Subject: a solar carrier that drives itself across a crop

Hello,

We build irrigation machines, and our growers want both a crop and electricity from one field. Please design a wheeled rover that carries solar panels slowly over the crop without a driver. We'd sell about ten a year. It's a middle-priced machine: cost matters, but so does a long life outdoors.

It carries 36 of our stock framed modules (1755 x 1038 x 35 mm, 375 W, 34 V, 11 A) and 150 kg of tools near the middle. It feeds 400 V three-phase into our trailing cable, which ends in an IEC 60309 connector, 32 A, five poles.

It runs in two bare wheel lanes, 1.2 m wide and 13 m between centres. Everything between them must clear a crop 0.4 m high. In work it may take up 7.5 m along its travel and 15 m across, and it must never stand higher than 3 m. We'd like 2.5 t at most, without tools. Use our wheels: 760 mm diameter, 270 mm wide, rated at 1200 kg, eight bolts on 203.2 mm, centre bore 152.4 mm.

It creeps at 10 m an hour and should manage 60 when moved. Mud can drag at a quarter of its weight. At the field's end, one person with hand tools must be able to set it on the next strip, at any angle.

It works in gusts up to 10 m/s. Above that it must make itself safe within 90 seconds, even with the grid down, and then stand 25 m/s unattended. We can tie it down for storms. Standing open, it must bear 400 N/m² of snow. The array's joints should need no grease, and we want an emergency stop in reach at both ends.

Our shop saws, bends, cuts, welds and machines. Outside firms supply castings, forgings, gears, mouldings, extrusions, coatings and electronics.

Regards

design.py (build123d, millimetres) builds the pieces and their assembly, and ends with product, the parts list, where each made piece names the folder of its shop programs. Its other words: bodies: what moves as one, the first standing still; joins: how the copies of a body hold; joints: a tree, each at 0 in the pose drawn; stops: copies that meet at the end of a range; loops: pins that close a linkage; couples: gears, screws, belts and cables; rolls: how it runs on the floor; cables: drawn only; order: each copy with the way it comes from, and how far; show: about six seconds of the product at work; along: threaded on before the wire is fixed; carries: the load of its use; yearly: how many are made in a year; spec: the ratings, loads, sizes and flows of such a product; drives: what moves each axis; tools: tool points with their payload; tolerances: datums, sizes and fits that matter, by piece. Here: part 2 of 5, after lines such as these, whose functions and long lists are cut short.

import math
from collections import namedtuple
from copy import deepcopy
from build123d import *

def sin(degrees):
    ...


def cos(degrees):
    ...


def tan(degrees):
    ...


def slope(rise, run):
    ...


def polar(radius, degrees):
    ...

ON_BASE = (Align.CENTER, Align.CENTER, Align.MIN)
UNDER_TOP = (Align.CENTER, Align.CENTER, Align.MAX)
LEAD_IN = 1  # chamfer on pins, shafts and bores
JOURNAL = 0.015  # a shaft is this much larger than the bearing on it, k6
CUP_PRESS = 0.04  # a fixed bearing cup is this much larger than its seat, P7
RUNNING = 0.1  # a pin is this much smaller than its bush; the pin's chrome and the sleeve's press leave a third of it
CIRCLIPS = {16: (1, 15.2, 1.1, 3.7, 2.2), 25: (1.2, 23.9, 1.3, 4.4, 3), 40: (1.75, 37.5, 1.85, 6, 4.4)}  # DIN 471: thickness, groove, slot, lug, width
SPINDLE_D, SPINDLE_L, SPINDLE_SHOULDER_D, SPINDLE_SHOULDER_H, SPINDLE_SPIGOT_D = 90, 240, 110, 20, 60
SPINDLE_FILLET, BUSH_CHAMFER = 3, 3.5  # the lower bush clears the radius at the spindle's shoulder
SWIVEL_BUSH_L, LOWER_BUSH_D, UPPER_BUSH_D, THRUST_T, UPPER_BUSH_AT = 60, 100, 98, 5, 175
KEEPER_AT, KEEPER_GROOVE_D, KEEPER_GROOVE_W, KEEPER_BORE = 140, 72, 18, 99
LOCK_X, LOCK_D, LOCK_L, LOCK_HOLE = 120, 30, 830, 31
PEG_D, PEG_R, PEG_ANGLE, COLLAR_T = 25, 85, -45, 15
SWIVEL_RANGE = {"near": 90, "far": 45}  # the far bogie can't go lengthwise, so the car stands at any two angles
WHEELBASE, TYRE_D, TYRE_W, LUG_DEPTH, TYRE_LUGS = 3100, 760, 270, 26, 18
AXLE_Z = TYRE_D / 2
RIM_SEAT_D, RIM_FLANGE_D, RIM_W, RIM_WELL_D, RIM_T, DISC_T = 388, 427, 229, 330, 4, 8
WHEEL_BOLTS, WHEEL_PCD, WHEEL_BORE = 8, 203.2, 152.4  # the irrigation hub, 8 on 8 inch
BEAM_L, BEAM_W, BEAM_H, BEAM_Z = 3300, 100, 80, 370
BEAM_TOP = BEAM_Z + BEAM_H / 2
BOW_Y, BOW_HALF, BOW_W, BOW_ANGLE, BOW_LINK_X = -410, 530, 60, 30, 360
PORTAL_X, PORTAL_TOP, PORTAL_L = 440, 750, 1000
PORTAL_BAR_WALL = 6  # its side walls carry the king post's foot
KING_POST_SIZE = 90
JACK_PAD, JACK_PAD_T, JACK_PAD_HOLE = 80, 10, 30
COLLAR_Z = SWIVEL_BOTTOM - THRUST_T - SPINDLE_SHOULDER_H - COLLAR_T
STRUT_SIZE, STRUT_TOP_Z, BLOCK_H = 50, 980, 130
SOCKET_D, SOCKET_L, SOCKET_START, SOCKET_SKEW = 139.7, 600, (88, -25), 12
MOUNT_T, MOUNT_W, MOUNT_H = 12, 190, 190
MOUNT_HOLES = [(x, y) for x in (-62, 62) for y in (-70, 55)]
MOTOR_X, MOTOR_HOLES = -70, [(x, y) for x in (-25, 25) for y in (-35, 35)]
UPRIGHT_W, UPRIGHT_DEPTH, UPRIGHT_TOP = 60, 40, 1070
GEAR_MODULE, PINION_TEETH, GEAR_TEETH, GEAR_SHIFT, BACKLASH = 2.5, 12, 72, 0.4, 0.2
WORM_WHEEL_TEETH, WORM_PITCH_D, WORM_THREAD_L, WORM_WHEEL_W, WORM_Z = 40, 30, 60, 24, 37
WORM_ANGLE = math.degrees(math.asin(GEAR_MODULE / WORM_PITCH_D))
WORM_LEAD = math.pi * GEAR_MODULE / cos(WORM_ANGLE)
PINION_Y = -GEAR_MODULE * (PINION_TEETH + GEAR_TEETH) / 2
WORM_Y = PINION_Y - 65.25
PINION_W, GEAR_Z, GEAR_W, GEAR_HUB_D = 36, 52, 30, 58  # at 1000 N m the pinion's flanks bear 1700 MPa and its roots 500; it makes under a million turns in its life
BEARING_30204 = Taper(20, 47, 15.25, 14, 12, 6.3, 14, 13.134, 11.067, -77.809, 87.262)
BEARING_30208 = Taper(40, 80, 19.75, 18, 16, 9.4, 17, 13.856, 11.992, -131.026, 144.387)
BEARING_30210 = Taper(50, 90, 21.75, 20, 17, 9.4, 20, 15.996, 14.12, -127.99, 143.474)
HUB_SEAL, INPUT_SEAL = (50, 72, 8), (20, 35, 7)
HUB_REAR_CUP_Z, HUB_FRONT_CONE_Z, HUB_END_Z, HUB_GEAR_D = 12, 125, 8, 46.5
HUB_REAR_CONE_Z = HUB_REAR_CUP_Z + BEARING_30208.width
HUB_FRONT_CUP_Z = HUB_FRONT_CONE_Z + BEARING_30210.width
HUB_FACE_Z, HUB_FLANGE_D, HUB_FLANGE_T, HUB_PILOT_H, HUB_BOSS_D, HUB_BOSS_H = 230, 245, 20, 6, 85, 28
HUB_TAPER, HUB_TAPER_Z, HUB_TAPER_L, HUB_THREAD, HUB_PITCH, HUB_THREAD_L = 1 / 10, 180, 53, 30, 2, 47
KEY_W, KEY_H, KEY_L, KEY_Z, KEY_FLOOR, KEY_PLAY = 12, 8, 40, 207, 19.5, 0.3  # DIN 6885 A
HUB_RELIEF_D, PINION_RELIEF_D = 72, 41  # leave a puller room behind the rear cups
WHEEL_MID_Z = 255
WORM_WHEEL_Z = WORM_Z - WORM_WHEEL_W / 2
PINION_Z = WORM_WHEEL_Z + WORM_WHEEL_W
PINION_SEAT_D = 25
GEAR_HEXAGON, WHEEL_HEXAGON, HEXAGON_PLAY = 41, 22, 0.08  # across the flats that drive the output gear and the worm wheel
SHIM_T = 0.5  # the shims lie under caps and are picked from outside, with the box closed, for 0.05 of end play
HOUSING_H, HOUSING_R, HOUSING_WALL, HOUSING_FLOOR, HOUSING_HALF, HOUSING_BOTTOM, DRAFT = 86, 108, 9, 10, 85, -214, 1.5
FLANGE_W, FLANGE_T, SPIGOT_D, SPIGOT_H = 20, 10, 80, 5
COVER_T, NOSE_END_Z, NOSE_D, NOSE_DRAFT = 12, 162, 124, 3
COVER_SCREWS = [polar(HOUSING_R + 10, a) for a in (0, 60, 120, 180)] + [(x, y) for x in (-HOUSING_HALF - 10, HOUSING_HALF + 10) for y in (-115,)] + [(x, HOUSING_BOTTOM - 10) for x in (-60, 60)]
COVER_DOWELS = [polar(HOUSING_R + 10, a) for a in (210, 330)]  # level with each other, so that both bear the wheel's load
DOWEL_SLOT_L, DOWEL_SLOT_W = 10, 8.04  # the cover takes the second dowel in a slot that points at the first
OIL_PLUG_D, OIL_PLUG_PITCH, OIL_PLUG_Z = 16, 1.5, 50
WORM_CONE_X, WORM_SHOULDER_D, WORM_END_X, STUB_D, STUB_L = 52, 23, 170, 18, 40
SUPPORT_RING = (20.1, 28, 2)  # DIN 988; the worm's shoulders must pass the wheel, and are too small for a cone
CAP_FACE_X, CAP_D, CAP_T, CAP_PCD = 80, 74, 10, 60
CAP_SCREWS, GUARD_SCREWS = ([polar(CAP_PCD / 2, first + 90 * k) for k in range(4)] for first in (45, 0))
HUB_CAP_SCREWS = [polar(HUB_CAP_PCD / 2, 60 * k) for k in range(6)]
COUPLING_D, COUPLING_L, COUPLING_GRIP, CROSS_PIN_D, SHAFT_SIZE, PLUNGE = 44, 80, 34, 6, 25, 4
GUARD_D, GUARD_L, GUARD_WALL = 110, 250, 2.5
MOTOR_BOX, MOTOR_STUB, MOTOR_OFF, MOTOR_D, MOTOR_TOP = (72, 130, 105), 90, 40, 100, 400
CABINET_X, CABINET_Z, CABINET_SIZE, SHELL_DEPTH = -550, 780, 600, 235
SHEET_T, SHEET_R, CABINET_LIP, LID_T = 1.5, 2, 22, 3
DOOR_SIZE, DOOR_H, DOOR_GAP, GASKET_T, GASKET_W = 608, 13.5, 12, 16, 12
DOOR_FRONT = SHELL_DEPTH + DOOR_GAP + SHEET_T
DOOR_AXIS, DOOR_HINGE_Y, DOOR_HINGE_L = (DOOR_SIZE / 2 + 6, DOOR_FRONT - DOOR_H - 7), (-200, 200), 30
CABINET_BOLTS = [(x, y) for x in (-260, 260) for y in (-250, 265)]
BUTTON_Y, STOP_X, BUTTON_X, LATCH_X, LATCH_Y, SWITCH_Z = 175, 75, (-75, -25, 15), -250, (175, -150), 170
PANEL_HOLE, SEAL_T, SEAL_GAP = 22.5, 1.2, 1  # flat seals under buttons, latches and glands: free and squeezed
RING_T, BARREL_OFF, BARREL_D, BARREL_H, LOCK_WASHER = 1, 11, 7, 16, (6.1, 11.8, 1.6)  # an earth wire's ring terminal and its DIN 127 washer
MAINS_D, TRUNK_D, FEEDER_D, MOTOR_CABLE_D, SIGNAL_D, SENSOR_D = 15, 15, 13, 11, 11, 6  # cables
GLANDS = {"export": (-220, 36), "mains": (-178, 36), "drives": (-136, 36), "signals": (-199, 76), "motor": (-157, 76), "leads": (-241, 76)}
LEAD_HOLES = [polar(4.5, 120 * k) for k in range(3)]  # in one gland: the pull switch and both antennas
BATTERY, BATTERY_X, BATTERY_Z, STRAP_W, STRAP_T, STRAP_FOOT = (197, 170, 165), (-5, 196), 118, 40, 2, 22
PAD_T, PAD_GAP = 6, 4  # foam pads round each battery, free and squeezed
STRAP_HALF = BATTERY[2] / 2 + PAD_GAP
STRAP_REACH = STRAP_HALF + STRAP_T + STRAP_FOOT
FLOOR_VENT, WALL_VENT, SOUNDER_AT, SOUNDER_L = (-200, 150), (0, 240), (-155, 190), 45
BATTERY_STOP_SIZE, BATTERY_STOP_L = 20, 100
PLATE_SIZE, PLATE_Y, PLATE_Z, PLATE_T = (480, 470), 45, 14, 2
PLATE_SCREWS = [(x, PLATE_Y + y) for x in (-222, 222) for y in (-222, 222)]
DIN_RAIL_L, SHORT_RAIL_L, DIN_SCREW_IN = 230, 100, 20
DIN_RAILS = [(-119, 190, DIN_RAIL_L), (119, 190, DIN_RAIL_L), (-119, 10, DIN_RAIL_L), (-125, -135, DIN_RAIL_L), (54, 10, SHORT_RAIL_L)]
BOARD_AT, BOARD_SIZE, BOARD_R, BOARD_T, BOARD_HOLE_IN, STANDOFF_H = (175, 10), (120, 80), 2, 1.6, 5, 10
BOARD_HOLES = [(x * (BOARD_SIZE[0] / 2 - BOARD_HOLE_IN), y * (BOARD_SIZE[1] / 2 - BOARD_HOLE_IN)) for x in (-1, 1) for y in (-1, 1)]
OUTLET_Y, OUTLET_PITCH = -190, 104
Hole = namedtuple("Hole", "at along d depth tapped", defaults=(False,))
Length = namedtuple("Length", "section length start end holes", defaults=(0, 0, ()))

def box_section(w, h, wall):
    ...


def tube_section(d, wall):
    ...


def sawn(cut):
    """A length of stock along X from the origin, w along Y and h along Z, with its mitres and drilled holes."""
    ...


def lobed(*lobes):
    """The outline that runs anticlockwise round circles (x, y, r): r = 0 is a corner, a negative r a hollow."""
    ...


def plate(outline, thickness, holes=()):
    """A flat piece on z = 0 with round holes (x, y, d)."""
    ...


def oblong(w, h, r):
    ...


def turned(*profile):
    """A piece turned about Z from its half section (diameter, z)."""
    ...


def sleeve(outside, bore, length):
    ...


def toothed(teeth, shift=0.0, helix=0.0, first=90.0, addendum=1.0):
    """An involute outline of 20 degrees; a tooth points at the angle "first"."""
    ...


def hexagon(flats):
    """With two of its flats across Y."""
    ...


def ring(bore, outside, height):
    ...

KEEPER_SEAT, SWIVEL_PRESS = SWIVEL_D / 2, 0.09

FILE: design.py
LOWER_BUSH_PROFILE = ([(SPINDLE_SHOULDER_D, -THRUST_T), (SPINDLE_SHOULDER_D, 0), (LOWER_BUSH_D + SWIVEL_PRESS, 0), (LOWER_BUSH_D + SWIVEL_PRESS, SWIVEL_BUSH_L - 1), (LOWER_BUSH_D - 2, SWIVEL_BUSH_L)],
                      [(SPINDLE_D + 1, SWIVEL_BUSH_L), (SPINDLE_D, SWIVEL_BUSH_L - 0.5), (SPINDLE_D, BUSH_CHAMFER - THRUST_T), (SPINDLE_D + 2 * BUSH_CHAMFER, -THRUST_T)])


def make_lower_swivel_bush():
    return turned(*LOWER_BUSH_PROFILE[0], *LOWER_BUSH_PROFILE[1])


def make_upper_swivel_bush():
    return sleeve(UPPER_BUSH_D + SWIVEL_PRESS, SPINDLE_D, SWIVEL_BUSH_L)


# ================================================================ bogie frame
PORTAL_SECTION, BOW_SECTION = box_section(BEAM_W, BEAM_H, 4), box_section(BOW_W, BEAM_H, 3)
BOW_REACH = -BOW_Y - BEAM_W / 2
STRUT_RISE, STRUT_RUN = STRUT_TOP_Z - BEAM_TOP - BLOCK_H, -BOW_Y - KING_POST_SIZE / 2
UPRIGHT_FOOT = BEAM_Z - BEAM_H / 2
BEAM = Length(box_section(BEAM_W, BEAM_H, 5), BEAM_L)
BOW_BAR = Length(BOW_SECTION, 2 * BOW_HALF, BOW_ANGLE / 2, -BOW_ANGLE / 2)
BOW_ARM = Length(BOW_SECTION, BOW_REACH / sin(BOW_ANGLE), -BOW_ANGLE / 2, 90 - BOW_ANGLE)
BOW_LINK = Length(box_section(BOW_W, BEAM_H, 5), BOW_REACH - BOW_W / 2,
                  holes=tuple(Hole((-OUTLET_Y - BEAM_W / 2 + s * OUTLET_PITCH / 2, -side * BOW_W / 2, 0), (0, side, 0), 5, 10, tapped=True) for side in (-1, 1) for s in (-1, 1)))
PORTAL_POST = Length(PORTAL_SECTION, PORTAL_TOP - BEAM_H - BEAM_TOP)
PORTAL_BAR = Length(box_section(BEAM_W, BEAM_H, PORTAL_BAR_WALL), PORTAL_L,
                    holes=tuple(Hole((PORTAL_L / 2 + x, 0, BEAM_H / 2), (0, 0, -1), LOCK_D + 6, BEAM_H) for x in (-LOCK_X, LOCK_X)))
KING_POST = Length(box_section(KING_POST_SIZE, KING_POST_SIZE, 8), COLLAR_Z - PORTAL_TOP)
STRUT = Length(box_section(STRUT_SIZE, STRUT_SIZE, 3), math.hypot(STRUT_RISE, STRUT_RUN), -slope(STRUT_RUN, STRUT_RISE), slope(STRUT_RISE, STRUT_RUN))
STRUT_BLOCK = Length({"type": "rect", "w": 70, "h": 60}, BLOCK_H)
SOCKET = Length(tube_section(SOCKET_D, 5), SOCKET_L)
UPRIGHT = Length(box_section(UPRIGHT_W, UPRIGHT_DEPTH, 3), UPRIGHT_TOP - UPRIGHT_FOOT,
                 holes=tuple(Hole((CABINET_Z + y - UPRIGHT_FOOT, 0, UPRIGHT_DEPTH / 2), (0, 0, -1), 11, 10) for x, y in CABINET_BOLTS if x > 0))


def make_beam():
    return sawn(BEAM)


def make_bow_bar():
    return sawn(BOW_BAR)


def make_bow_arm():
    return sawn(BOW_ARM)


def make_bow_link():
    return sawn(BOW_LINK)


def make_portal_post():
    return sawn(PORTAL_POST)


def make_portal_bar():
    return sawn(PORTAL_BAR)


def make_king_post():
    return sawn(KING_POST)


def make_strut():
    return sawn(STRUT)


def make_strut_block():
    return sawn(STRUT_BLOCK)


def make_coupling_socket():
    return sawn(SOCKET)


def make_upright():
    return sawn(UPRIGHT)


def make_beam_cap():
    return plate(oblong(BEAM_W - 4, BEAM_H - 4, 8), 3, [(0, 12 - BEAM_H / 2, 8)])  # with a drain


def make_jack_pad():
    """Under the kingpin; the jack's head sits in its hole, and the lifted bogie turns on it."""
    return plate(oblong(JACK_PAD, JACK_PAD, 10), JACK_PAD_T, [(0, 0, JACK_PAD_HOLE)])


def stop_collar(swing):
    """Takes both locking pins when the bogie stands across, and none elsewhere; the peg's slot ends the swivel."""
    ears, short = [(LOCK_X, 0), (-LOCK_X, 0)], slope(1, PEG_R)
    with BuildPart() as collar:
        with BuildSketch():
            add(lobed(*[lobe for x, y in ears for lobe in ((x, y, 36), (0, 0, PEG_R + 32))]))
            with Locations(*ears):
                Circle(LOCK_HOLE / 2, mode=Mode.SUBTRACT)
            with BuildLine(mode=Mode.PRIVATE):
                way = CenterArc((0, 0), PEG_R, PEG_ANGLE - swing + short, swing - 2 * short)
            SlotArc(way, PEG_D + 3, mode=Mode.SUBTRACT)
            Circle(SPINDLE_SPIGOT_D / 2 + 0.3, mode=Mode.SUBTRACT)
        extrude(amount=COLLAR_T, dir=(0, 0, 1))
    return collar.part


def make_stop_collar():
    return stop_collar(SWIVEL_RANGE["near"])


def make_far_stop_collar():
    return stop_collar(SWIVEL_RANGE["far"])


SPINDLE_FIT = SPINDLE_D - 2 * RUNNING
SPINDLE_GROOVE_Z = THRUST_T + KEEPER_AT - KEEPER_GROOVE_W / 2
SPINDLE_PROFILE = [(SPINDLE_SPIGOT_D - 2, -SPINDLE_SHOULDER_H - COLLAR_T), (SPINDLE_SPIGOT_D, 1 - SPINDLE_SHOULDER_H - COLLAR_T), (SPINDLE_SPIGOT_D, -SPINDLE_SHOULDER_H),
                   (SPINDLE_SHOULDER_D, -SPINDLE_SHOULDER_H), (SPINDLE_SHOULDER_D, 0), (SPINDLE_FIT, 0), (SPINDLE_FIT, SPINDLE_GROOVE_Z), (KEEPER_GROOVE_D, SPINDLE_GROOVE_Z),
                   (KEEPER_GROOVE_D, SPINDLE_GROOVE_Z + KEEPER_GROOVE_W), (SPINDLE_FIT, SPINDLE_GROOVE_Z + KEEPER_GROOVE_W), (SPINDLE_FIT, SPINDLE_L - 3), (SPINDLE_FIT - 4, SPINDLE_L)]


def make_spindle():
    with BuildPart() as spindle:
        add(turned((0, SPINDLE_PROFILE[0][1]), *SPINDLE_PROFILE, (0, SPINDLE_L)))
        thrust_edges = spindle.edges().filter_by(GeomType.CIRCLE).filter_by_position(Axis.Z, -1, 1)
        fillet(thrust_edges.sort_by(SortBy.RADIUS)[0], SPINDLE_FILLET)
    return spindle.part


def make_gearbox_mount():
    return plate(oblong(MOUNT_W, MOUNT_H, 20), MOUNT_T, [(0, 0, SPIGOT_D + 0.6)] + [(x, y, 13.5) for x, y in MOUNT_HOLES])


def make_motor_mount():
    top = BEAM_TOP - 10 - (AXLE_Z + WORM_Y)
    return plate(lobed((-40, -45, 12), (40, -45, 12), (70, top - 12, 12), (-70, top - 12, 12)), MOUNT_T, [(x, y, 10) for x, y in MOTOR_HOLES])


# ================================================================ wheel gearbox
def housing_outline(grow):
    """The round gear chamber with the worm's sump under it."""
    with BuildSketch() as outline:
        Circle(HOUSING_R + grow)
        Rectangle(2 * (HOUSING_HALF + grow), grow - HOUSING_BOTTOM, align=(Align.CENTER, Align.MAX))
        fillet(outline.vertices().group_by(Axis.Y)[0], 12 + grow)
        fillet([v for v in outline.vertices() if abs(abs(v.X) - HOUSING_HALF - grow) < 0.01 and v.Y > PINION_Y], 40 - grow)
    return outline.sketch


def chamber_outline():
    half = GEAR_MODULE * (WORM_WHEEL_TEETH / 2 + 1) + 7
    with BuildSketch() as outline:
        Circle(HOUSING_R - HOUSING_WALL)
        Rectangle(2 * half, -HOUSING_BOTTOM - HOUSING_WALL - 5, align=(Align.CENTER, Align.MAX))
        fillet(outline.vertices().group_by(Axis.Y)[0], 12)
        fillet([v for v in outline.vertices() if abs(abs(v.X) - half) < 0.01 and v.Y > PINION_Y], 15)
    return outline.sketch


def housing_casting(stock=0.0):
    """The tub as it leaves the sand, with stock on its joint face and its back."""
    with BuildPart() as tub:
        with BuildSketch(Plane.XY.offset(HOUSING_H)):
            add(housing_outline(0))
        extrude(amount=-HOUSING_H - stock, taper=DRAFT)
        with BuildSketch(Plane.XY.offset(HOUSING_H + stock)):
            add(housing_outline(FLANGE_W + stock * tan(DRAFT)))
        extrude(amount=-FLANGE_T - stock, taper=DRAFT)
        fillet(tub.faces().filter_by(Plane.XY).sort_by(Axis.Z)[1].inner_wires()[0].edges(), 2)
        with BuildSketch(Plane.XY.offset(HOUSING_H + stock)):
            add(offset(chamber_outline(), stock * tan(DRAFT), mode=Mode.PRIVATE) if stock else chamber_outline())
        extrude(amount=HOUSING_FLOOR - HOUSING_H - stock, taper=DRAFT, mode=Mode.SUBTRACT)
        fillet(tub.faces().filter_by(Plane.XY).sort_by(Axis.Z)[1].edges(), 4)
        for y, d, top in ((0, BEARING_30208.outside + 18, HUB_REAR_CUP_Z + BEARING_30208.cup), (PINION_Y, BEARING_30204.outside + 16, WORM_WHEEL_Z - 4)):
            with Locations((0, y, HOUSING_FLOOR)):
                Cone(d / 2 + (top - HOUSING_FLOOR) * tan(3), d / 2, top - HOUSING_FLOOR, align=ON_BASE)
        with Locations(*[(x, y, HOUSING_FLOOR) for x, y in MOUNT_HOLES]):
            Cone(14, 13, 17, align=ON_BASE)  # bosses for the mounting bolts
    return tub.part


PINION_REAR_CUP_Z = WORM_WHEEL_Z - BEARING_30204.width
PINION_FRONT_CUP_Z = PINION_Z + PINION_W + BEARING_30204.width
MOUNT_THREAD, CAP_THREAD = 13, 10
WALL_LEAN = (HOUSING_H - OIL_PLUG_Z) * tan(DRAFT)
BREATHER_PORT = Hole((0, HOUSING_R - WALL_LEAN + 0.5, OIL_PLUG_Z), (0, -1, 0), OIL_PLUG_D, HOUSING_WALL + 2)  # it is filled here, to the hub's axis
DRAIN_PORT = Hole((0, HOUSING_BOTTOM + WALL_LEAN - 0.5, OIL_PLUG_Z), (0, 1, 0), OIL_PLUG_D, HOUSING_WALL + 7)


def make_gearbox_housing():
    with BuildPart() as housing:
        add(housing_casting())
        Cylinder(SPIGOT_D / 2, SPIGOT_H, align=UNDER_TOP)
        for y, d, floor in ((0, BEARING_30208.outside - CUP_PRESS, HUB_REAR_CUP_Z), (0, HUB_RELIEF_D, HUB_END_Z - 2),
                            (PINION_Y, BEARING_30204.outside - CUP_PRESS, PINION_REAR_CUP_Z), (PINION_Y, PINION_RELIEF_D, PINION_REAR_CUP_Z - 2)):
            with Locations((0, y, floor)):
                Cylinder(d / 2, 30, align=ON_BASE, mode=Mode.SUBTRACT)
        with Locations(*MOUNT_HOLES):
            Cylinder(6, MOUNT_THREAD + 3, align=ON_BASE, mode=Mode.SUBTRACT)
        for port in (BREATHER_PORT, DRAIN_PORT):
            with Locations(Plane(port.at, z_dir=port.along)):
                Cylinder(port.d / 2, port.depth, align=ON_BASE, mode=Mode.SUBTRACT)
        with Locations(*COVER_SCREWS):
            Cylinder(4.5, HOUSING_H, align=ON_BASE, mode=Mode.SUBTRACT)
        with Locations(*COVER_DOWELS):
            Cylinder(4, HOUSING_H, align=ON_BASE, mode=Mode.SUBTRACT)
        for side in (-1, 1):
            with Locations(Plane((side * CAP_FACE_X, WORM_Y, WORM_Z), x_dir=(0, 1, 0), z_dir=(side, 0, 0))):
                Cylinder(CAP_D / 2 + 1, 10, align=ON_BASE, mode=Mode.SUBTRACT)  # seat of the worm's cap
                Cylinder(BEARING_30204.outside / 2, CAP_FACE_X, align=UNDER_TOP, mode=Mode.SUBTRACT)
                with Locations(*CAP_SCREWS):
                    Cylinder(3, CAP_THREAD + 3, align=UNDER_TOP, mode=Mode.SUBTRACT)
    return housing.part


CAP_SPIGOT_L = CAP_FACE_X - WORM_CONE_X - BEARING_30204.width - SHIM_T
HUB_CAP_SPIGOT_L = NOSE_END_Z - HUB_FRONT_CUP_Z - SHIM_T
PINION_CAP_Z, COVER_TOP = PINION_FRONT_CUP_Z + SHIM_T + CAP_SPIGOT_L, HOUSING_H + COVER_T
COVER_BOSSES = [(0, NOSE_D, NOSE_END_Z), (PINION_Y, CAP_D + 2, PINION_CAP_Z)]  # y, and diameter and z of the face
COVER_SEATS = [(0, BEARING_30210.outside), (PINION_Y, BEARING_30204.outside)]  # H7: the cups slide in from outside
PINION_CAP_SCREWS = [(x, PINION_Y + y) for x, y in CAP_SCREWS]


def cover_casting(stock=0.0):
    """The cover as it leaves the sand; it is drawn in its place on the housing."""
    with BuildPart() as cover:
        with BuildSketch(Plane.XY.offset(HOUSING_H - stock)):
            add(housing_outline(FLANGE_W + stock * tan(DRAFT)))
        extrude(amount=COVER_T + stock, taper=DRAFT)
        for y, d, face in COVER_BOSSES:
            with Locations((0, y, COVER_TOP)):
                Cone(d / 2 + (face - COVER_TOP) * tan(NOSE_DRAFT), d / 2 - stock * tan(NOSE_DRAFT), face + stock - COVER_TOP, align=ON_BASE)
        with BuildSketch(Plane.XY.offset(COVER_TOP)):
            Rectangle(56, -PINION_Y, align=(Align.CENTER, Align.MAX))  # web between the two bosses
        extrude(amount=10, taper=NOSE_DRAFT)
        fillet(cover.faces().filter_by(Plane.XY).sort_by(Axis.Z)[1].inner_wires()[0].edges(), 3)
    return cover.part


def make_gearbox_cover():
    with BuildPart() as cover:
        add(cover_casting())
        for y, d in COVER_SEATS:
            with Locations((0, y, HOUSING_H)):
                Cylinder(d / 2, NOSE_END_Z - HOUSING_H, align=ON_BASE, mode=Mode.SUBTRACT)
        with Locations(*[(x, y, HOUSING_H) for x, y in COVER_SCREWS + COVER_DOWELS[:1]]):
            Cylinder(4, COVER_T, align=ON_BASE, mode=Mode.SUBTRACT)
        with BuildSketch(Plane.XY.offset(HOUSING_H)):
            with Locations(COVER_DOWELS[1]):
                SlotOverall(DOWEL_SLOT_L, DOWEL_SLOT_W)
        extrude(amount=COVER_T, mode=Mode.SUBTRACT)
        with Locations(*[(x, y, NOSE_END_Z) for x, y in HUB_CAP_SCREWS], *[(x, y, PINION_CAP_Z) for x, y in PINION_CAP_SCREWS]):
            Cylinder(3, CAP_THREAD + 3, align=UNDER_TOP, mode=Mode.SUBTRACT)
    return cover.part


def make_drain_plug():
    """Its taper thread seals by itself; drawn plain."""
    with BuildPart() as plug:
        Cylinder(OIL_PLUG_D / 2, 10, align=UNDER_TOP)
        extrude(hexagon(8), -5, (0, 0, 1), mode=Mode.SUBTRACT)
    return plug.part


def make_breather():
    with BuildPart() as breather:
        add(turned((0, -8), (OIL_PLUG_D, -8), (OIL_PLUG_D, 14), (22, 14), (22, 22), (16, 25), (0, 25)))
        extrude(Pos(0, 0, 3) * hexagon(19), 8, (0, 0, 1))
    return breather.part


HUB_FLANGE_Z = HUB_FACE_Z - HUB_FLANGE_T
HUB_CLIP_Z = HUB_REAR_CONE_Z - BEARING_30208.cone - CIRCLIPS[40][2]
SMALL_JOURNAL, REAR_JOURNAL, FRONT_JOURNAL = (size.bore + JOURNAL for size in (BEARING_30204, BEARING_30208, BEARING_30210))
HUB_THREAD_Z = HUB_TAPER_Z + HUB_TAPER_L
HUB_TIP_Z = HUB_THREAD_Z + HUB_THREAD_L


def taper_d(z):
    return FRONT_JOURNAL - HUB_TAPER * (z - HUB_TAPER_Z)


HUB_SHAFT_PROFILE = [(BEARING_30208.bore - 2, HUB_END_Z), (REAR_JOURNAL, HUB_END_Z + 1), (REAR_JOURNAL, HUB_CLIP_Z), (CIRCLIPS[40][1], HUB_CLIP_Z),
                     (CIRCLIPS[40][1], HUB_CLIP_Z + CIRCLIPS[40][2]), (REAR_JOURNAL, HUB_CLIP_Z + CIRCLIPS[40][2]), (REAR_JOURNAL, HUB_REAR_CONE_Z + 1),
                     (HUB_GEAR_D, HUB_REAR_CONE_Z + 4), (HUB_GEAR_D, GEAR_Z + GEAR_W), (BEARING_30210.bore - 2, GEAR_Z + GEAR_W),
                     (FRONT_JOURNAL, GEAR_Z + GEAR_W + 3), (FRONT_JOURNAL, HUB_TAPER_Z), (taper_d(HUB_THREAD_Z), HUB_THREAD_Z), (HUB_THREAD + 3, HUB_THREAD_Z),
                     (HUB_THREAD, HUB_THREAD_Z + 1.5), (HUB_THREAD, HUB_TIP_Z - 1.5), (HUB_THREAD - 3, HUB_TIP_Z)]


def flats(across):
    """What is milled off a round seat to leave a hexagon."""
    with BuildSketch() as waste:
        Circle(across)
        add(hexagon(across), mode=Mode.SUBTRACT)
    return waste.sketch


def make_hub_key():
    """Drawn in its place in the shaft, at +x."""
    with BuildPart() as key:
        with BuildSketch(Plane.YZ.offset(KEY_FLOOR)):
            with Locations((0, KEY_Z)):
                SlotOverall(KEY_L, KEY_W, rotation=90)
        extrude(amount=KEY_H)
    return key.part


def make_hub_shaft():
    keyway = make_hub_key()
    with BuildPart() as shaft:
        add(turned((0, HUB_END_Z), *HUB_SHAFT_PROFILE, (0, HUB_TIP_Z)))
        add(keyway, mode=Mode.SUBTRACT)
        extrude(Pos(0, 0, HUB_REAR_CONE_Z) * flats(GEAR_HEXAGON), GEAR_Z + GEAR_W - HUB_REAR_CONE_Z, (0, 0, 1), mode=Mode.SUBTRACT)
    return shaft.part


HUB_PILOT_TOP, KEYWAY_W, KEYWAY_TOP = HUB_FLANGE_T + HUB_PILOT_H, KEY_W + 0.04, KEY_FLOOR + KEY_H + KEY_PLAY
HUB_FLANGE_PROFILE = ([(HUB_BOSS_D - 2, -HUB_BOSS_H), (HUB_BOSS_D, 1 - HUB_BOSS_H), (HUB_BOSS_D, -6), (HUB_BOSS_D + 12, 0), (HUB_FLANGE_D - 2, 0), (HUB_FLANGE_D, 1),
                       (HUB_FLANGE_D, HUB_FLANGE_T - 1), (HUB_FLANGE_D - 2, HUB_FLANGE_T), (WHEEL_BORE - 0.4, HUB_FLANGE_T), (WHEEL_BORE - 0.4, HUB_PILOT_TOP - 1), (WHEEL_BORE - 2.4, HUB_PILOT_TOP)],
                      [(taper_d(HUB_FLANGE_Z + z) + 2 * lead, z) for z, lead in ((HUB_PILOT_TOP, 0), (LEAD_IN - HUB_BOSS_H, 0), (-HUB_BOSS_H, LEAD_IN))])
WHEEL_BOLT_PLACES = [polar(WHEEL_PCD / 2, 15 + 360 * k / WHEEL_BOLTS) for k in range(WHEEL_BOLTS)]


def make_hub_flange():
    """Its nut draws it onto the taper with 150 kN, which holds 2500 N m; the key backs that up."""
    with BuildPart() as flange:
        add(turned(*HUB_FLANGE_PROFILE[0], *HUB_FLANGE_PROFILE[1]))
        Box(KEYWAY_TOP, KEYWAY_W, 2 * HUB_BOSS_H, align=(Align.MIN, Align.CENTER, Align.CENTER), mode=Mode.SUBTRACT)
        with Locations(*WHEEL_BOLT_PLACES):
            Cylinder(7, HUB_FLANGE_T, align=ON_BASE, mode=Mode.SUBTRACT)
    return flange.part


HUB_SPACER_D, HUB_SPACER_BORE, HUB_SPACER_L = 62, BEARING_30210.bore + 0.2, HUB_FRONT_CONE_Z - GEAR_Z - GEAR_W


def make_hub_spacer():
    return sleeve(HUB_SPACER_D, HUB_SPACER_BORE, HUB_SPACER_L)


def make_output_gear():
    """Drawn in its place on the hub shaft, a gap toward the pinion."""
    with BuildPart() as gear:
        with BuildSketch(Plane.XY.offset(GEAR_Z)):
            add(toothed(GEAR_TEETH, -GEAR_SHIFT, first=180 / GEAR_TEETH))
        extrude(amount=GEAR_W, dir=(0, 0, 1))
        with Locations((0, 0, HUB_REAR_CONE_Z)):
            Cylinder(GEAR_HUB_D / 2, GEAR_Z - HUB_REAR_CONE_Z, align=ON_BASE)
        extrude(hexagon(GEAR_HEXAGON + HEXAGON_PLAY), HUB_FACE_Z, (0, 0, 1), mode=Mode.SUBTRACT)
    return gear.part


PINION_TIP_D = GEAR_MODULE * (PINION_TEETH + 2 + 2 * GEAR_SHIFT)
PINION_ENDS = (WORM_WHEEL_Z - BEARING_30204.cone, PINION_Z + PINION_W + BEARING_30204.cone)
PINION_ROOT_D = PINION_TIP_D - 4.5 * GEAR_MODULE


def pinion_profile(rim):
    """Half section of the shaft, with that diameter where the teeth stand."""
    low, high = PINION_ENDS
    return [(BEARING_30204.bore - 2, low), (SMALL_JOURNAL, low + 1), (SMALL_JOURNAL, WORM_WHEEL_Z + 0.5), (PINION_SEAT_D, WORM_WHEEL_Z + 2.5),
            (PINION_SEAT_D, PINION_Z), (rim, PINION_Z), (rim, PINION_Z + PINION_W), (SMALL_JOURNAL, PINION_Z + PINION_W), (SMALL_JOURNAL, high - 1), (BEARING_30204.bore - 2, high)]


def make_pinion_shaft():
    with BuildPart() as shaft:
        add(turned((0, PINION_ENDS[0]), *pinion_profile(PINION_ROOT_D - 0.5), (0, PINION_ENDS[1])))
        with BuildSketch(Plane.XY.offset(PINION_Z)):
            add(toothed(PINION_TEETH, GEAR_SHIFT, first=0))
        extrude(amount=PINION_W, dir=(0, 0, 1))
        extrude(Pos(0, 0, WORM_WHEEL_Z) * flats(WHEEL_HEXAGON), WORM_WHEEL_W, (0, 0, 1), mode=Mode.SUBTRACT)
    return shaft.part


WORM_WHEEL_PITCH_D = GEAR_MODULE * WORM_WHEEL_TEETH / cos(WORM_ANGLE)


def make_worm_wheel():
    """Its throat wraps the worm, so that the flanks bear along a line; z = 0 is the middle plane. The flanks are drawn as plain helices."""
    twist = math.degrees(WORM_WHEEL_W * tan(WORM_ANGLE) / (WORM_WHEEL_PITCH_D / 2))
    rim = Pos(0, 0, -WORM_WHEEL_W / 2) * toothed(WORM_WHEEL_TEETH, helix=WORM_ANGLE, first=-twist / 2, addendum=1.5)
    centres = PINION_Y - WORM_Y
    with BuildPart() as wheel:
        add(Solid.extrude_linear_with_rotation(rim, (0, 0, -WORM_WHEEL_W / 2), (0, 0, WORM_WHEEL_W), twist))
        Torus(centres, centres - WORM_WHEEL_PITCH_D / 2 - GEAR_MODULE, rotation=(0, 0, 180 / WORM_WHEEL_TEETH), mode=Mode.SUBTRACT)
        extrude(hexagon(WHEEL_HEXAGON + HEXAGON_PLAY), WORM_WHEEL_W, both=True, mode=Mode.SUBTRACT)
    return wheel.part


WORM_TIP_D, WORM_ROOT_D = WORM_PITCH_D + 2 * GEAR_MODULE, WORM_PITCH_D - 2.4 * GEAR_MODULE
WORM_ROOT_GAP = WORM_LEAD / 2 + BACKLASH - (WORM_PITCH_D - WORM_ROOT_D) * tan(20)
WORM_TAIL_X, WORM_SHOULDER_X = WORM_CONE_X + BEARING_30204.cone, WORM_CONE_X - SUPPORT_RING[2]
WORM_PROFILE = [(BEARING_30204.bore - 2, -WORM_TAIL_X), (SMALL_JOURNAL, 1 - WORM_TAIL_X), (SMALL_JOURNAL, -WORM_SHOULDER_X), (WORM_SHOULDER_D, -WORM_SHOULDER_X),
                (WORM_SHOULDER_D, -WORM_THREAD_L / 2), (WORM_TIP_D, 6 - WORM_THREAD_L / 2), (WORM_TIP_D, WORM_THREAD_L / 2 - 6), (WORM_SHOULDER_D, WORM_THREAD_L / 2),
                (WORM_SHOULDER_D, WORM_SHOULDER_X), (SMALL_JOURNAL, WORM_SHOULDER_X), (SMALL_JOURNAL, WORM_END_X - STUB_L - 3), (STUB_D - 0.04, WORM_END_X - STUB_L),
                (STUB_D - 0.04, WORM_END_X - 1), (STUB_D - 2.04, WORM_END_X)]
CROSS_PIN_IN = COUPLING_GRIP / 2

def make_worm():
    """Single start, right hand, along z; a gap lies at +x in the middle."""
    root, flare = WORM_ROOT_D / 2, (WORM_TIP_D - WORM_ROOT_D) / 2 + 0.5
    with BuildPart(mode=Mode.PRIVATE) as turn:
        with BuildLine():
            Helix(WORM_LEAD, WORM_LEAD, WORM_PITCH_D / 2)
        with BuildSketch(Plane.XZ):
            Polygon((root, -WORM_ROOT_GAP / 2), (root + flare, -WORM_ROOT_GAP / 2 - flare * tan(20)), (root + flare, WORM_ROOT_GAP / 2 + flare * tan(20)), (root, WORM_ROOT_GAP / 2), align=None)
        sweep(is_frenet=True)
    turns = math.ceil(WORM_THREAD_L / 2 / WORM_LEAD) + 1
    with BuildPart() as worm:
        add(turned((0, -WORM_TAIL_X), *WORM_PROFILE, (0, WORM_END_X)).rotate(Axis.Z, 77))
        for k in range(-turns, turns):
            add(Pos(0, 0, k * WORM_LEAD) * turn.part, mode=Mode.SUBTRACT)
        with Locations((0, 0, WORM_END_X - CROSS_PIN_IN)):
            Cylinder(CROSS_PIN_D / 2, STUB_D, rotation=(90, 0, 0), mode=Mode.SUBTRACT)
    return worm.part


Cap = namedtuple("Cap", "outer bore screws tapped", defaults=((),))


def cap_profile(seat, spigot, flange):
    """The spigot slides in a cup's seat and lies under z = 0."""
    return [(seat - 1.05, -spigot), (seat - 0.05, 0.5 - spigot), (seat - 0.05, 0), (flange, 0), (flange, CAP_T - 0.5), (flange - 1, CAP_T)]


SEAL_Z = CAP_T - 4
SMALL_CAP = cap_profile(BEARING_30204.outside, CAP_SPIGOT_L, CAP_D)
BLIND_CAP = Cap(SMALL_CAP, [(0, CAP_T), (0, 4 - CAP_SPIGOT_L), (39, 4 - CAP_SPIGOT_L), (39, -CAP_SPIGOT_L)], CAP_SCREWS)
SEAL_CAP = Cap(SMALL_CAP, [(22, CAP_T), (22, SEAL_Z), (INPUT_SEAL[1], SEAL_Z), (INPUT_SEAL[1], -3), (39, -7), (39, -CAP_SPIGOT_L)], CAP_SCREWS, GUARD_SCREWS)
HUB_CAP = Cap(cap_profile(BEARING_30210.outside, HUB_CAP_SPIGOT_L, NOSE_D),
              [(54, CAP_T), (54, SEAL_Z), (HUB_SEAL[1], SEAL_Z), (HUB_SEAL[1], -4), (76, -8), (76, -HUB_CAP_SPIGOT_L)], HUB_CAP_SCREWS)


def bearing_cap(sizes):
    with BuildPart() as cap:
        add(turned(*sizes.outer, *sizes.bore))
        for places, d in ((sizes.screws, 6.6), (sizes.tapped, 5)):  # M5 for the guard
            for place in places:
                with Locations(place):
                    Cylinder(d / 2, CAP_T, align=ON_BASE, mode=Mode.SUBTRACT)
    return cap.part


def make_blind_cap():
    return bearing_cap(BLIND_CAP)


def make_seal_cap():
    return bearing_cap(SEAL_CAP)


def make_hub_cap():
    return bearing_cap(HUB_CAP)


def bearing_cup(size):
    """The outer ring of a taper roller bearing; its back lies on z = 0."""
    race = lambda z: 2 * (0.04 + (z - size.apex) * tan(size.angle))
    return turned((race(0), 0), (size.outside - 2, 0), (size.outside, 1), (size.outside, size.cup), (race(size.cup), size.cup))


def bearing_cone(size):
    """The inner ring with its rollers; its back lies at z = width."""
    half = size.angle - size.lean
    race = lambda z: 2 * ((z - size.apex) * tan(size.lean - half) + 0.05)
    long, low, high = 0.68 * size.cone, size.width - 0.87 * size.cone, size.width - 0.19 * size.cone
    small, large = race(low) + 0.24 * size.roller, race(high) + 0.7 * size.roller
    with BuildPart() as cone:
        add(turned((size.bore, size.width - size.cone), (small, size.width - size.cone), (small, low), (race(low), low), (race(high), high), (large, high), (large, size.width),
                   (size.bore + 2, size.width), (size.bore, size.width - 1)))
        with Locations(*[Rot(0, 0, 360 * (k + 0.5) / size.rollers) * Pos(0, 0, size.apex) * Rot(0, size.lean, 0) * Pos(0, 0, size.reach) for k in range(size.rollers)]):
            Cone((size.reach - long / 2) * tan(half), (size.reach + long / 2) * tan(half), long)
    return cone.part


def shaft_seal(d, outside, width):
    """A sprung lip toward +z, the oil side, and a dust lip."""
    room = outside - d
    return turned((d + 0.93 * room, 0), (outside, 0.1 * width), (outside, width), (d + 0.72 * room, width), (d + 0.72 * room, 0.28 * width), (d + 0.6 * width, 0.28 * width),
                  (d + 0.7 * width, 0.95 * width), (d + 0.46 * width, 0.95 * width), (d, 0.72 * width), (d + 0.41 * width, 0.28 * width), (d, 0.08 * width), (d + 0.44 * width, 0))


# ================================================================ drive shafts and wheels
COUPLING_SLOT = SHAFT_SIZE + 0.4
COUPLING_PROFILE = [(COUPLING_D - 2, 0), (COUPLING_D, 1), (COUPLING_D, COUPLING_L - 1), (COUPLING_D - 2, COUPLING_L)]
COUPLING_BORE = [(0, COUPLING_GRIP + 8.4), (STUB_D, COUPLING_GRIP + 3), (STUB_D, 0.5), (STUB_D + 1, 0)]
FORK_DEPTH, FORK_PIN_IN, PIN_SLOT_W = 34, 15, CROSS_PIN_D + 0.3
FORK_PIN_AT = COUPLING_L - FORK_PIN_IN - CROSS_PIN_IN  # from one pin of a coupling to the other
WORM_PIN_X = WHEELBASE / 2 - WORM_END_X + CROSS_PIN_IN
MOTOR_PIN_X = MOTOR_STUB - CROSS_PIN_IN
SHAFT_END = 14


def drive_shaft(side):
    pins = WORM_PIN_X - side * MOTOR_X - MOTOR_PIN_X - 2 * FORK_PIN_AT
    return Length(box_section(SHAFT_SIZE, SHAFT_SIZE, 2), pins + 2 * SHAFT_END, holes=tuple(Hole((x, SHAFT_SIZE / 2, 0), (0, -1, 0), CROSS_PIN_D, SHAFT_SIZE) for x in (SHAFT_END, SHAFT_END + pins)))


SHORT_SHAFT, LONG_SHAFT = drive_shaft(-1), drive_shaft(1)


def make_short_drive_shaft():
    return sawn(SHORT_SHAFT)


def make_long_drive_shaft():
    return sawn(LONG_SHAFT)


def coupling(plunge):
    """Pinned on a round stub at z = 0; the square shaft lies in the fork at the other end."""
    with BuildPart() as piece:
        add(turned(*COUPLING_PROFILE, (0, COUPLING_L), *COUPLING_BORE))
        with Locations((0, 0, COUPLING_L)):
            Box(COUPLING_D, COUPLING_SLOT, FORK_DEPTH, align=UNDER_TOP, mode=Mode.SUBTRACT)
        with BuildSketch(Plane.XZ):
            with Locations((0, CROSS_PIN_IN), (0, CROSS_PIN_IN + FORK_PIN_AT)):
                Circle(CROSS_PIN_D / 2)
            if plunge:
                with Locations((0, CROSS_PIN_IN + FORK_PIN_AT)):
                    SlotCenterToCenter(2 * plunge, PIN_SLOT_W, rotation=90)
        extrude(amount=COUPLING_D, both=True, mode=Mode.SUBTRACT)
    return piece.part


def make_shaft_coupling():
    return coupling(0)


def make_sliding_coupling():
    """At the wheel's end the shaft's pin slides in slots: the shaft's way grows by 2 mm when the beam takes its load."""
    return coupling(PLUNGE)


GUARD_BASE = 4
GUARD_PIN_Z = WORM_END_X - CROSS_PIN_IN + FORK_PIN_AT - CAP_FACE_X - CAP_T


def make_shaft_guard():
    """A bell over the coupling, slit underneath (-x) for the shaft and to drain."""
    neck, inner = CAP_D + 3, GUARD_D - 2 * GUARD_WALL
    with BuildPart() as guard:
        add(turned((COUPLING_D + 3, 0), (neck, 0), (neck, 20), (GUARD_D, 70), (GUARD_D, GUARD_L - 20), (GUARD_D - 20, GUARD_L), (inner - 21, GUARD_L), (inner, GUARD_L - 21),
                   (inner, 70), (neck - 2 * GUARD_WALL, 20), (neck - 2 * GUARD_WALL, GUARD_BASE), (COUPLING_D + 3, GUARD_BASE)))
        with BuildSketch():
            with Locations(*GUARD_SCREWS):
                Circle(2.8)
            with PolarLocations(CAP_PCD / 2 - 5, len(CAP_SCREWS), 45):
                SlotCenterToCenter(10, 11)  # clears the heads of the cap's own screws
        extrude(amount=GUARD_BASE, mode=Mode.SUBTRACT)
        with Locations((0, 0, GUARD_PIN_Z - 22)):
            Box(GUARD_D, SHAFT_SIZE + 5, GUARD_L, align=(Align.MAX, Align.CENTER, Align.MIN), mode=Mode.SUBTRACT)
        with Locations((0, 0, GUARD_PIN_Z)):
            Cylinder(6, GUARD_D, rotation=(90, 0, 0), mode=Mode.SUBTRACT)  # for the cross pin's punch
    return guard.part


def make_gearmotor():
    """The output axis is x through the origin; the mounting face lies at z = -WORM_Z, the motor stands up along y."""
    width, height, depth = MOTOR_BOX
    with BuildPart() as unit:
        with Locations((0, 10, -WORM_Z)):
            Box(width, height, depth, align=ON_BASE)
        fillet(unit.edges().filter_by(Axis.X), 8)
        with Locations(Plane((0, height / 2 + 10, MOTOR_OFF), z_dir=(0, 1, 0))):
            Cylinder(28, 25, align=ON_BASE)
            with Locations((0, 0, 25)):
                Cylinder(MOTOR_D / 2 + 8, 12, align=ON_BASE)
                Cylinder(MOTOR_D / 2, MOTOR_TOP - height / 2 - 35, align=ON_BASE)
        fillet(unit.edges().sort_by(Axis.Y)[-1], 8)
        with Locations((-MOTOR_D / 2 - 10, MOTOR_TOP - 90, MOTOR_OFF)):
            Box(40, 60, 60)  # terminal box with the socket for power and Hall signals
        Cylinder(STUB_D / 2 + 3.7, width, rotation=(0, 90, 0), mode=Mode.SUBTRACT)
        with Locations(*[(x, y, -WORM_Z) for x, y in MOTOR_HOLES]):
            Cylinder(4, 18, align=ON_BASE, mode=Mode.SUBTRACT)
    return unit.part


def make_gearmotor_shaft():
    with BuildPart() as shaft:
        Cylinder(STUB_D / 2 - 0.02, 2 * MOTOR_STUB, rotation=(0, 90, 0))
        chamfer(shaft.edges().filter_by(GeomType.CIRCLE), LEAD_IN)
        Cylinder(STUB_D / 2 + 3.65, MOTOR_BOX[0] + 4, rotation=(0, 90, 0))
        with Locations((-MOTOR_PIN_X, 0, 0), (MOTOR_PIN_X, 0, 0)):
            Cylinder(CROSS_PIN_D / 2, STUB_D, mode=Mode.SUBTRACT)
    return shaft.part


def make_rim():
    """Drop-centre rim with its disc; z = 0 is the middle of the tyre."""
    half, face = RIM_W / 2, HUB_FACE_Z - WHEEL_MID_Z
    ledge = (RIM_SEAT_D + RIM_WELL_D) / 2 + 4
    outer = [(RIM_FLANGE_D, half + 12), (RIM_FLANGE_D, half), (RIM_SEAT_D, half), (RIM_SEAT_D, half - 34), (ledge, half - 44), (ledge, half - 70), (RIM_WELL_D, half - 84)]
    inner = [(RIM_WELL_D - 2 * RIM_T, half - 81), (ledge - 2 * RIM_T, half - 67), (ledge - 2 * RIM_T, half - 41), (RIM_SEAT_D - 2 * RIM_T, half - 31), (RIM_SEAT_D - 2 * RIM_T, half),
             (RIM_SEAT_D, half + RIM_T), (RIM_FLANGE_D - 12, half + RIM_T), (RIM_FLANGE_D - 2 * RIM_T, half + 12)]
    disc = [(RIM_WELL_D - 2 * RIM_T, face + 6), (HUB_FLANGE_D + 35, face + 6), (HUB_FLANGE_D + 10, face), (WHEEL_BORE, face), (WHEEL_BORE, face + DISC_T),
            (HUB_FLANGE_D + 8, face + DISC_T), (HUB_FLANGE_D + 33, face + DISC_T + 6), (RIM_WELL_D - 2 * RIM_T, face + DISC_T + 6)]
    mirrored = lambda points: [(d, -z) for d, z in reversed(points)]
    with BuildPart() as rim:
        add(turned(*outer, *mirrored(outer), *mirrored(inner), *disc, *inner))
        with Locations(*[(x, y, face) for x, y in WHEEL_BOLT_PLACES]):
            Cylinder(7.75, DISC_T, align=ON_BASE, mode=Mode.SUBTRACT)
        with Locations(Plane((ledge / 2 - 2, 0, half - 56), z_dir=(-1, 0, 1))):
            Cylinder(5, 42, align=ON_BASE)  # valve
    return rim.part


def make_tyre():
    """The carcass with two rows of slanted lugs; z = 0 is its middle."""
    radius, half, bead = TYRE_D / 2, TYRE_W / 2, RIM_W / 2
    seat, wall, crown, shoulder = RIM_SEAT_D / 2, RIM_FLANGE_D / 2 + 2, radius - LUG_DEPTH, radius - LUG_DEPTH - 16
    with BuildPart(mode=Mode.PRIVATE) as lug:
        with BuildSketch(Plane.XZ):
            Polygon((radius, -20), (radius, 50), (radius - 14, half), (radius - 58, half), (crown - 12, 50), (crown - 6, -20), align=None)
        revolve(axis=Axis.Z)
        with BuildSketch(Plane.YZ.offset(radius - 100)):
            Polygon((-62, -14), (-28, -14), (32, 58), (62, half + 2), (28, half + 2), (2, 68), align=None)
        extrude(amount=110, dir=(1, 0, 0), mode=Mode.INTERSECT)
    with BuildPart() as tyre:
        with BuildSketch(Plane.XZ):
            with BuildLine():
                for side in (-1, 1):
                    Polyline((wall, side * bead), (seat, side * bead), (seat, side * (bead - 20)), (wall, side * (bead - 16)))
                    ThreePointArc((wall, side * bead), (wall + 50, side * (half - 4)), (shoulder - 26, side * (half - 9)))
                    Polyline((shoulder - 26, side * (half - 9)), (shoulder, side * (half - 24)), (crown, side * 40), (crown, 0))
                    Polyline((wall, side * (bead - 16)), (wall + 55, side * (half - 18)), (shoulder - 22, side * (half - 36)), (crown - 18, side * 40), (crown - 18, 0))
            make_face()
        revolve(axis=Axis.Z)
        left = mirror(lug.part, Plane.XY, mode=Mode.PRIVATE)
        add([deepcopy(left if k % 2 else lug.part).rotate(Axis.Z, 7 + 180 * k / TYRE_LUGS) for k in range(2 * TYRE_LUGS)])
    return tyre.part

# ================================================================ cabinet
SHELL_L = CABINET_SIZE - 2 * LID_T
CABINET_FLOOR, GLAND_HOLE, STRAP_H = -SHELL_L / 2, 25.4, BATTERY[1] + PAD_GAP
STRAP_SCREWS = [(x, BATTERY_Z + s * (STRAP_REACH - 8)) for x in BATTERY_X for s in (-1, 1)]


def make_cabinet_shell():
    """Back and sides in one channel, with lips for the door's gasket."""
    with BuildPart() as shell:
        with BuildSketch(Plane.XZ):
            with Locations((0, SHELL_DEPTH / 2)):
                RectangleRounded(CABINET_SIZE, SHELL_DEPTH, SHEET_R + SHEET_T)
                RectangleRounded(CABINET_SIZE - 2 * SHEET_T, SHELL_DEPTH - 2 * SHEET_T, SHEET_R, mode=Mode.SUBTRACT)
            with Locations((0, SHELL_DEPTH)):
                Rectangle(CABINET_SIZE - 2 * CABINET_LIP, 10, mode=Mode.SUBTRACT)
        extrude(amount=SHELL_L / 2, both=True)
        with Locations(*CABINET_BOLTS):
            Cylinder(4.5, SHEET_T, align=ON_BASE, mode=Mode.SUBTRACT)
        with Locations(WALL_VENT):
            Cylinder(GLAND_HOLE / 2, SHEET_T, align=ON_BASE, mode=Mode.SUBTRACT)
        with Locations(Plane((-CABINET_SIZE / 2, BUTTON_Y, SWITCH_Z), z_dir=(1, 0, 0))):
            Cylinder(PANEL_HOLE / 2, SHEET_T, align=ON_BASE, mode=Mode.SUBTRACT)
    return shell.part


def cabinet_lid(holes):
    """Roof or floor; y runs from the back wall to the door."""
    return plate(Pos(0, SHELL_DEPTH / 2) * oblong(CABINET_SIZE, SHELL_DEPTH, SHEET_R + SHEET_T), LID_T, holes)


def make_cabinet_roof():
    return cabinet_lid([])


def make_cabinet_floor():
    return cabinet_lid([(x, y, GLAND_HOLE) for x, y in (*GLANDS.values(), FLOOR_VENT)] + [(x, y, 4.5) for x, y in STRAP_SCREWS] + [(*SOUNDER_AT, PANEL_HOLE)])


DOOR_HOLES = [(x, BUTTON_Y) for x in (STOP_X, *BUTTON_X)] + [(LATCH_X, y) for y in LATCH_Y]
DOOR_FLAT = DOOR_SIZE - 2 * (SHEET_R + SHEET_T)
DOOR_FLANGE_L, GASKET_SIZE = DOOR_FLAT - 2, CABINET_SIZE + 3


def make_cabinet_door():
    """A tray with open corners; its face lies on z = 0."""
    with BuildPart() as door:
        with BuildSketch(Plane.XZ) as section:
            Rectangle(DOOR_SIZE, DOOR_H, align=(Align.CENTER, Align.MAX))
            fillet(section.vertices().group_by(Axis.Y)[-1], SHEET_R + SHEET_T)
            with Locations((0, -SHEET_T - DOOR_H)):
                RectangleRounded(DOOR_SIZE - 2 * SHEET_T, 2 * DOOR_H, SHEET_R, mode=Mode.SUBTRACT)
        channel = extrude(amount=DOOR_FLANGE_L / 2, both=True)
        add(channel, rotation=(0, 0, 90))
        with Locations(*DOOR_HOLES):
            Cylinder(PANEL_HOLE / 2, SHEET_T, align=UNDER_TOP, mode=Mode.SUBTRACT)
    return door.part


def make_door_gasket():
    with BuildPart() as gasket:
        with BuildSketch():
            RectangleRounded(GASKET_SIZE, GASKET_SIZE, 6)
            RectangleRounded(GASKET_SIZE - 2 * GASKET_W, GASKET_SIZE - 2 * GASKET_W, 6, mode=Mode.SUBTRACT)
        extrude(amount=GASKET_T)
    return gasket.part


def make_door_hinge_foot():
    """Stands under z = 0 on the hinge's axis; its flag reaches the cabinet's side at -x."""
    with BuildPart() as foot:
        Cylinder(6, DOOR_HINGE_L, align=UNDER_TOP)
        Cylinder(3, DOOR_HINGE_L - 8, align=ON_BASE)
        with Locations((0, 2, 0)):
            Box(DOOR_AXIS[0] - CABINET_SIZE / 2, 20, DOOR_HINGE_L, align=(Align.MAX, Align.MIN, Align.MAX))
    return foot.part


def make_door_hinge_cap():
    with BuildPart() as cap:
        Cylinder(5.9, DOOR_HINGE_L, align=ON_BASE)
        Box(DOOR_AXIS[0] - DOOR_SIZE / 2, 17, DOOR_HINGE_L, align=(Align.MAX, Align.MAX, Align.MIN))
        Cylinder(3.05, DOOR_HINGE_L - 6, align=ON_BASE, mode=Mode.SUBTRACT)
    return cap.part


LATCH_GRIP = DOOR_FRONT - SHELL_DEPTH + SHEET_T


def make_latch_body():
    return turned((12.2, 5), (26, 5), (28, 0), (22, 0), (22, 0.5 - LATCH_GRIP), (12.2, 0.5 - LATCH_GRIP))


def make_latch_tongue():
    with BuildPart() as latch:
        with Locations((0, 0, -LATCH_GRIP - 4)):
            Cylinder(6, LATCH_GRIP + 9, align=ON_BASE)
        with BuildSketch(Plane.XY.offset(-LATCH_GRIP)):
            with Locations((-16, 0)):
                SlotOverall(50, 18)
        extrude(amount=-4)
        with BuildSketch(Plane.YZ.offset(-36)):
            with Locations((0, -LATCH_GRIP)):
                Polygon((0, 0), (0, -4), (8, -4), (22, -11), (23, -7), (9, 0), align=None)  # the ramp that draws the door in
        extrude(amount=16)
        with Locations((0, 0, 5)):
            Box(8, 2, 3, align=UNDER_TOP, mode=Mode.SUBTRACT)  # key slot
    return latch.part


def make_panel_seal():
    return ring(22.1, 28, SEAL_T)


def make_gland_seal():
    return ring(25.1, 30, SEAL_T)


def make_panel_nut():
    with BuildPart() as nut:
        with BuildSketch():
            RegularPolygon(13.5, 6, major_radius=False)
            Circle(11, mode=Mode.SUBTRACT)
        extrude(amount=4)
    return nut.part


def make_mounting_plate():
    holes = [(x, y, 6.6) for x, y in PLATE_SCREWS] + [(x, y, 5.5) for x, y in DIN_SCREWS] + [(BOARD_AT[0] + x, BOARD_AT[1] + y, 3.4) for x, y in BOARD_HOLES]
    return plate(Pos(0, PLATE_Y) * oblong(*PLATE_SIZE, 6), PLATE_T, holes)


DIN_SCREWS = [(x + s * (length / 2 - DIN_SCREW_IN), y) for x, y, length in DIN_RAILS for s in (-1, 1)]


def make_battery_strap():
    """A hat over one battery; its feet stand on z = 0."""
    half, high, reach = STRAP_HALF, STRAP_H, STRAP_REACH
    with BuildPart() as strap:
        with BuildSketch(Plane.XZ) as section:
            outer = [(reach, 0), (reach, STRAP_T), (half + STRAP_T, STRAP_T), (half + STRAP_T, high + STRAP_T)]
            inner = [(half, high), (half, 0)]
            Polygon(*outer, *[(-x, z) for x, z in reversed(outer)], *[(-x, z) for x, z in reversed(inner)], *inner, align=None)
            for corners, radius in (((outer[2], inner[0]), SHEET_R), ((outer[3], inner[1]), SHEET_R + STRAP_T)):
                fillet([v for v in section.vertices() if any(math.dist((abs(v.X), v.Y), c) < 0.01 for c in corners)], radius)
        extrude(amount=STRAP_W / 2, both=True)
        with Locations((8 - reach, 0), (reach - 8, 0)):
            Cylinder(2.25, STRAP_T, align=ON_BASE, mode=Mode.SUBTRACT)
    return strap.part


def make_battery_pad():
    return plate(oblong(BATTERY[2] - 10, STRAP_W, 2), PAD_T)


def make_weld_nut():
    with BuildPart() as nut:
        extrude(hexagon(9), 3.5, (0, 0, 1))
        Cylinder(2, 3.5, align=ON_BASE, mode=Mode.SUBTRACT)
    return nut.part


BATTERY_STOP = Length({"type": "angle", "w": BATTERY_STOP_SIZE, "h": BATTERY_STOP_SIZE, "wall": 3}, BATTERY_STOP_L)


def make_battery_stop():
    return sawn(BATTERY_STOP)


def make_controller_board():
    return plate(oblong(*BOARD_SIZE, BOARD_R), BOARD_T, [(x, y, 3.2) for x, y in BOARD_HOLES])


# ================================================================ bought electrics
POLE_X, POLE_Z, POLE_H, POLE_FUSE_H = 72, 55, 8, 20


def make_battery():
    with BuildPart() as battery:
        Box(*BATTERY, align=(Align.CENTER, Align.MIN, Align.CENTER))
        fillet(battery.edges().filter_by(Axis.Y), 6)
        with Locations(*[Plane((x, BATTERY[1], POLE_Z), z_dir=(0, 1, 0)) for x in (-POLE_X, POLE_X)]):
            Cylinder(8, POLE_H, align=ON_BASE)
            Cylinder(3, POLE_H, align=ON_BASE, mode=Mode.SUBTRACT)
    return battery.part


def make_battery_fuse():
    return turned((0, -7), (6, -7), (6, 0), (22, 0), (22, POLE_FUSE_H), (0, POLE_FUSE_H))


def din_rail(length):
    """Top-hat rail TS 35 x 7.5, EN 60715."""
    half = [(13.5, 0), (13.5, 6.5), (17.5, 6.5), (17.5, 7.5), (12.5, 7.5), (12.5, 1)]
    with BuildPart() as rail:
        with BuildSketch(Plane.YZ):
            Polygon(*half, *[(-y, z) for y, z in reversed(half)], align=None)
        extrude(amount=length / 2, both=True)
        with GridLocations(length - 2 * DIN_SCREW_IN, 0, 2, 1):
            Cylinder(2.75, 1, align=ON_BASE, mode=Mode.SUBTRACT)
    return rail.part


# width, height, depth, and the rail and the place on it
DIN_UNITS = {"Terminal row": (130, 60, 58, 3, [-48]), "Export breaker": (72, 84, 74, 0, [-76]), "Breaker": (36, 84, 74, 0, [-20]), "Supply fuses": (36, 80, 64, 0, [20]),
             "Fuse bank": (72, 80, 64, 0, [76]), "Charger": (85, 125, 128, 1, [-70]), "Contactor": (55, 78, 92, 1, [3, 61]), "Safety relay": (22.5, 99, 114, 1, [102]),
             "Motor driver": (52, 110, 80, 2, [-84, -28, 28, 84]), "Receiver": (56, 90, 70, 4, [-21]), "Minus block": (36, 76, 50, 4, [29])}
DIN_SHOULDER, DIN_STEP, BOSS_H = 0.6, 14, PLATE_Z - SHEET_T


def din_unit(name):
    """A housing that clips on the rail, with a row of terminals on the step above and below its front."""
    width, height, depth = DIN_UNITS[name][:3]
    with BuildPart() as unit:
        with Locations((0, 0, 3)):
            Box(width, height, DIN_SHOULDER * depth - 3, align=ON_BASE)
            Box(width, height - 2 * DIN_STEP, depth - 3, align=ON_BASE)
        with BuildSketch(Plane.YZ):
            Polygon((-17.5, 3), (-16.9, 5.5), (-16.9, 6.5), (-17.5, 6.5), (-17.5, 7.5), (17.5, 7.5), (17.5, 6.5), (16.9, 6.5), (16.9, 5.5), (17.5, 3), align=None)  # the catches
        extrude(amount=width, both=True, mode=Mode.SUBTRACT)
        with Locations((0, 0, DIN_SHOULDER * depth)):
            with GridLocations(11, height - DIN_STEP, int(width // 11), 2):
                Cylinder(2.5, 4, align=UNDER_TOP, mode=Mode.SUBTRACT)
    return unit.part


def make_plate_boss():
    return ring(6, 20, BOSS_H)


def make_ring_terminal():
    """Its crimp barrel stands on the origin, beside the screw."""
    with BuildPart() as terminal:
        add(plate(lobed((-BARREL_OFF, 0, 6), (0, 0, BARREL_D / 2 + 0.5)), RING_T, [(-BARREL_OFF, 0, 6.4)]))
        Cylinder(BARREL_D / 2, BARREL_H, align=ON_BASE)
    return terminal.part


def make_board_standoff():
    with BuildPart() as standoff:
        with BuildSketch():
            RegularPolygon(2.75, 6, major_radius=False)
        extrude(amount=STANDOFF_H)
        Cylinder(1.5, 6, align=UNDER_TOP)
        with Locations((0, 0, STANDOFF_H)):
            Cylinder(1.5, 7, align=UNDER_TOP, mode=Mode.SUBTRACT)
    return standoff.part


def cable_gland(d, holes=((0, 0),)):
    """M25 x 1.5, with its sealing ring drawn tight on cables of that diameter; the thread points to -z."""
    with BuildPart() as gland:
        with BuildSketch():
            RegularPolygon(15, 6, major_radius=False)
        extrude(amount=7)
        add(turned((0, -10), (25, -10), (25, 7), (30, 9), (30, 24), (22, 30), (0, 30)))
        Cylinder(8.5, 32, mode=Mode.SUBTRACT)
        with Locations(*holes):
            Cylinder(d / 2 - 0.2, 60, mode=Mode.SUBTRACT)
    return gland.part


def make_gland():
    return cable_gland(MAINS_D)


def make_thin_cable_gland():
    return cable_gland(MOTOR_CABLE_D)


def make_lead_gland():
    return cable_gland(SENSOR_D, LEAD_HOLES)


def make_sounder():
    return turned((0, -SOUNDER_L), (20, -SOUNDER_L), (20, -12), (22, -12), (22, 0), (30, 0), (30, 12), (26, 15), (0, 15))
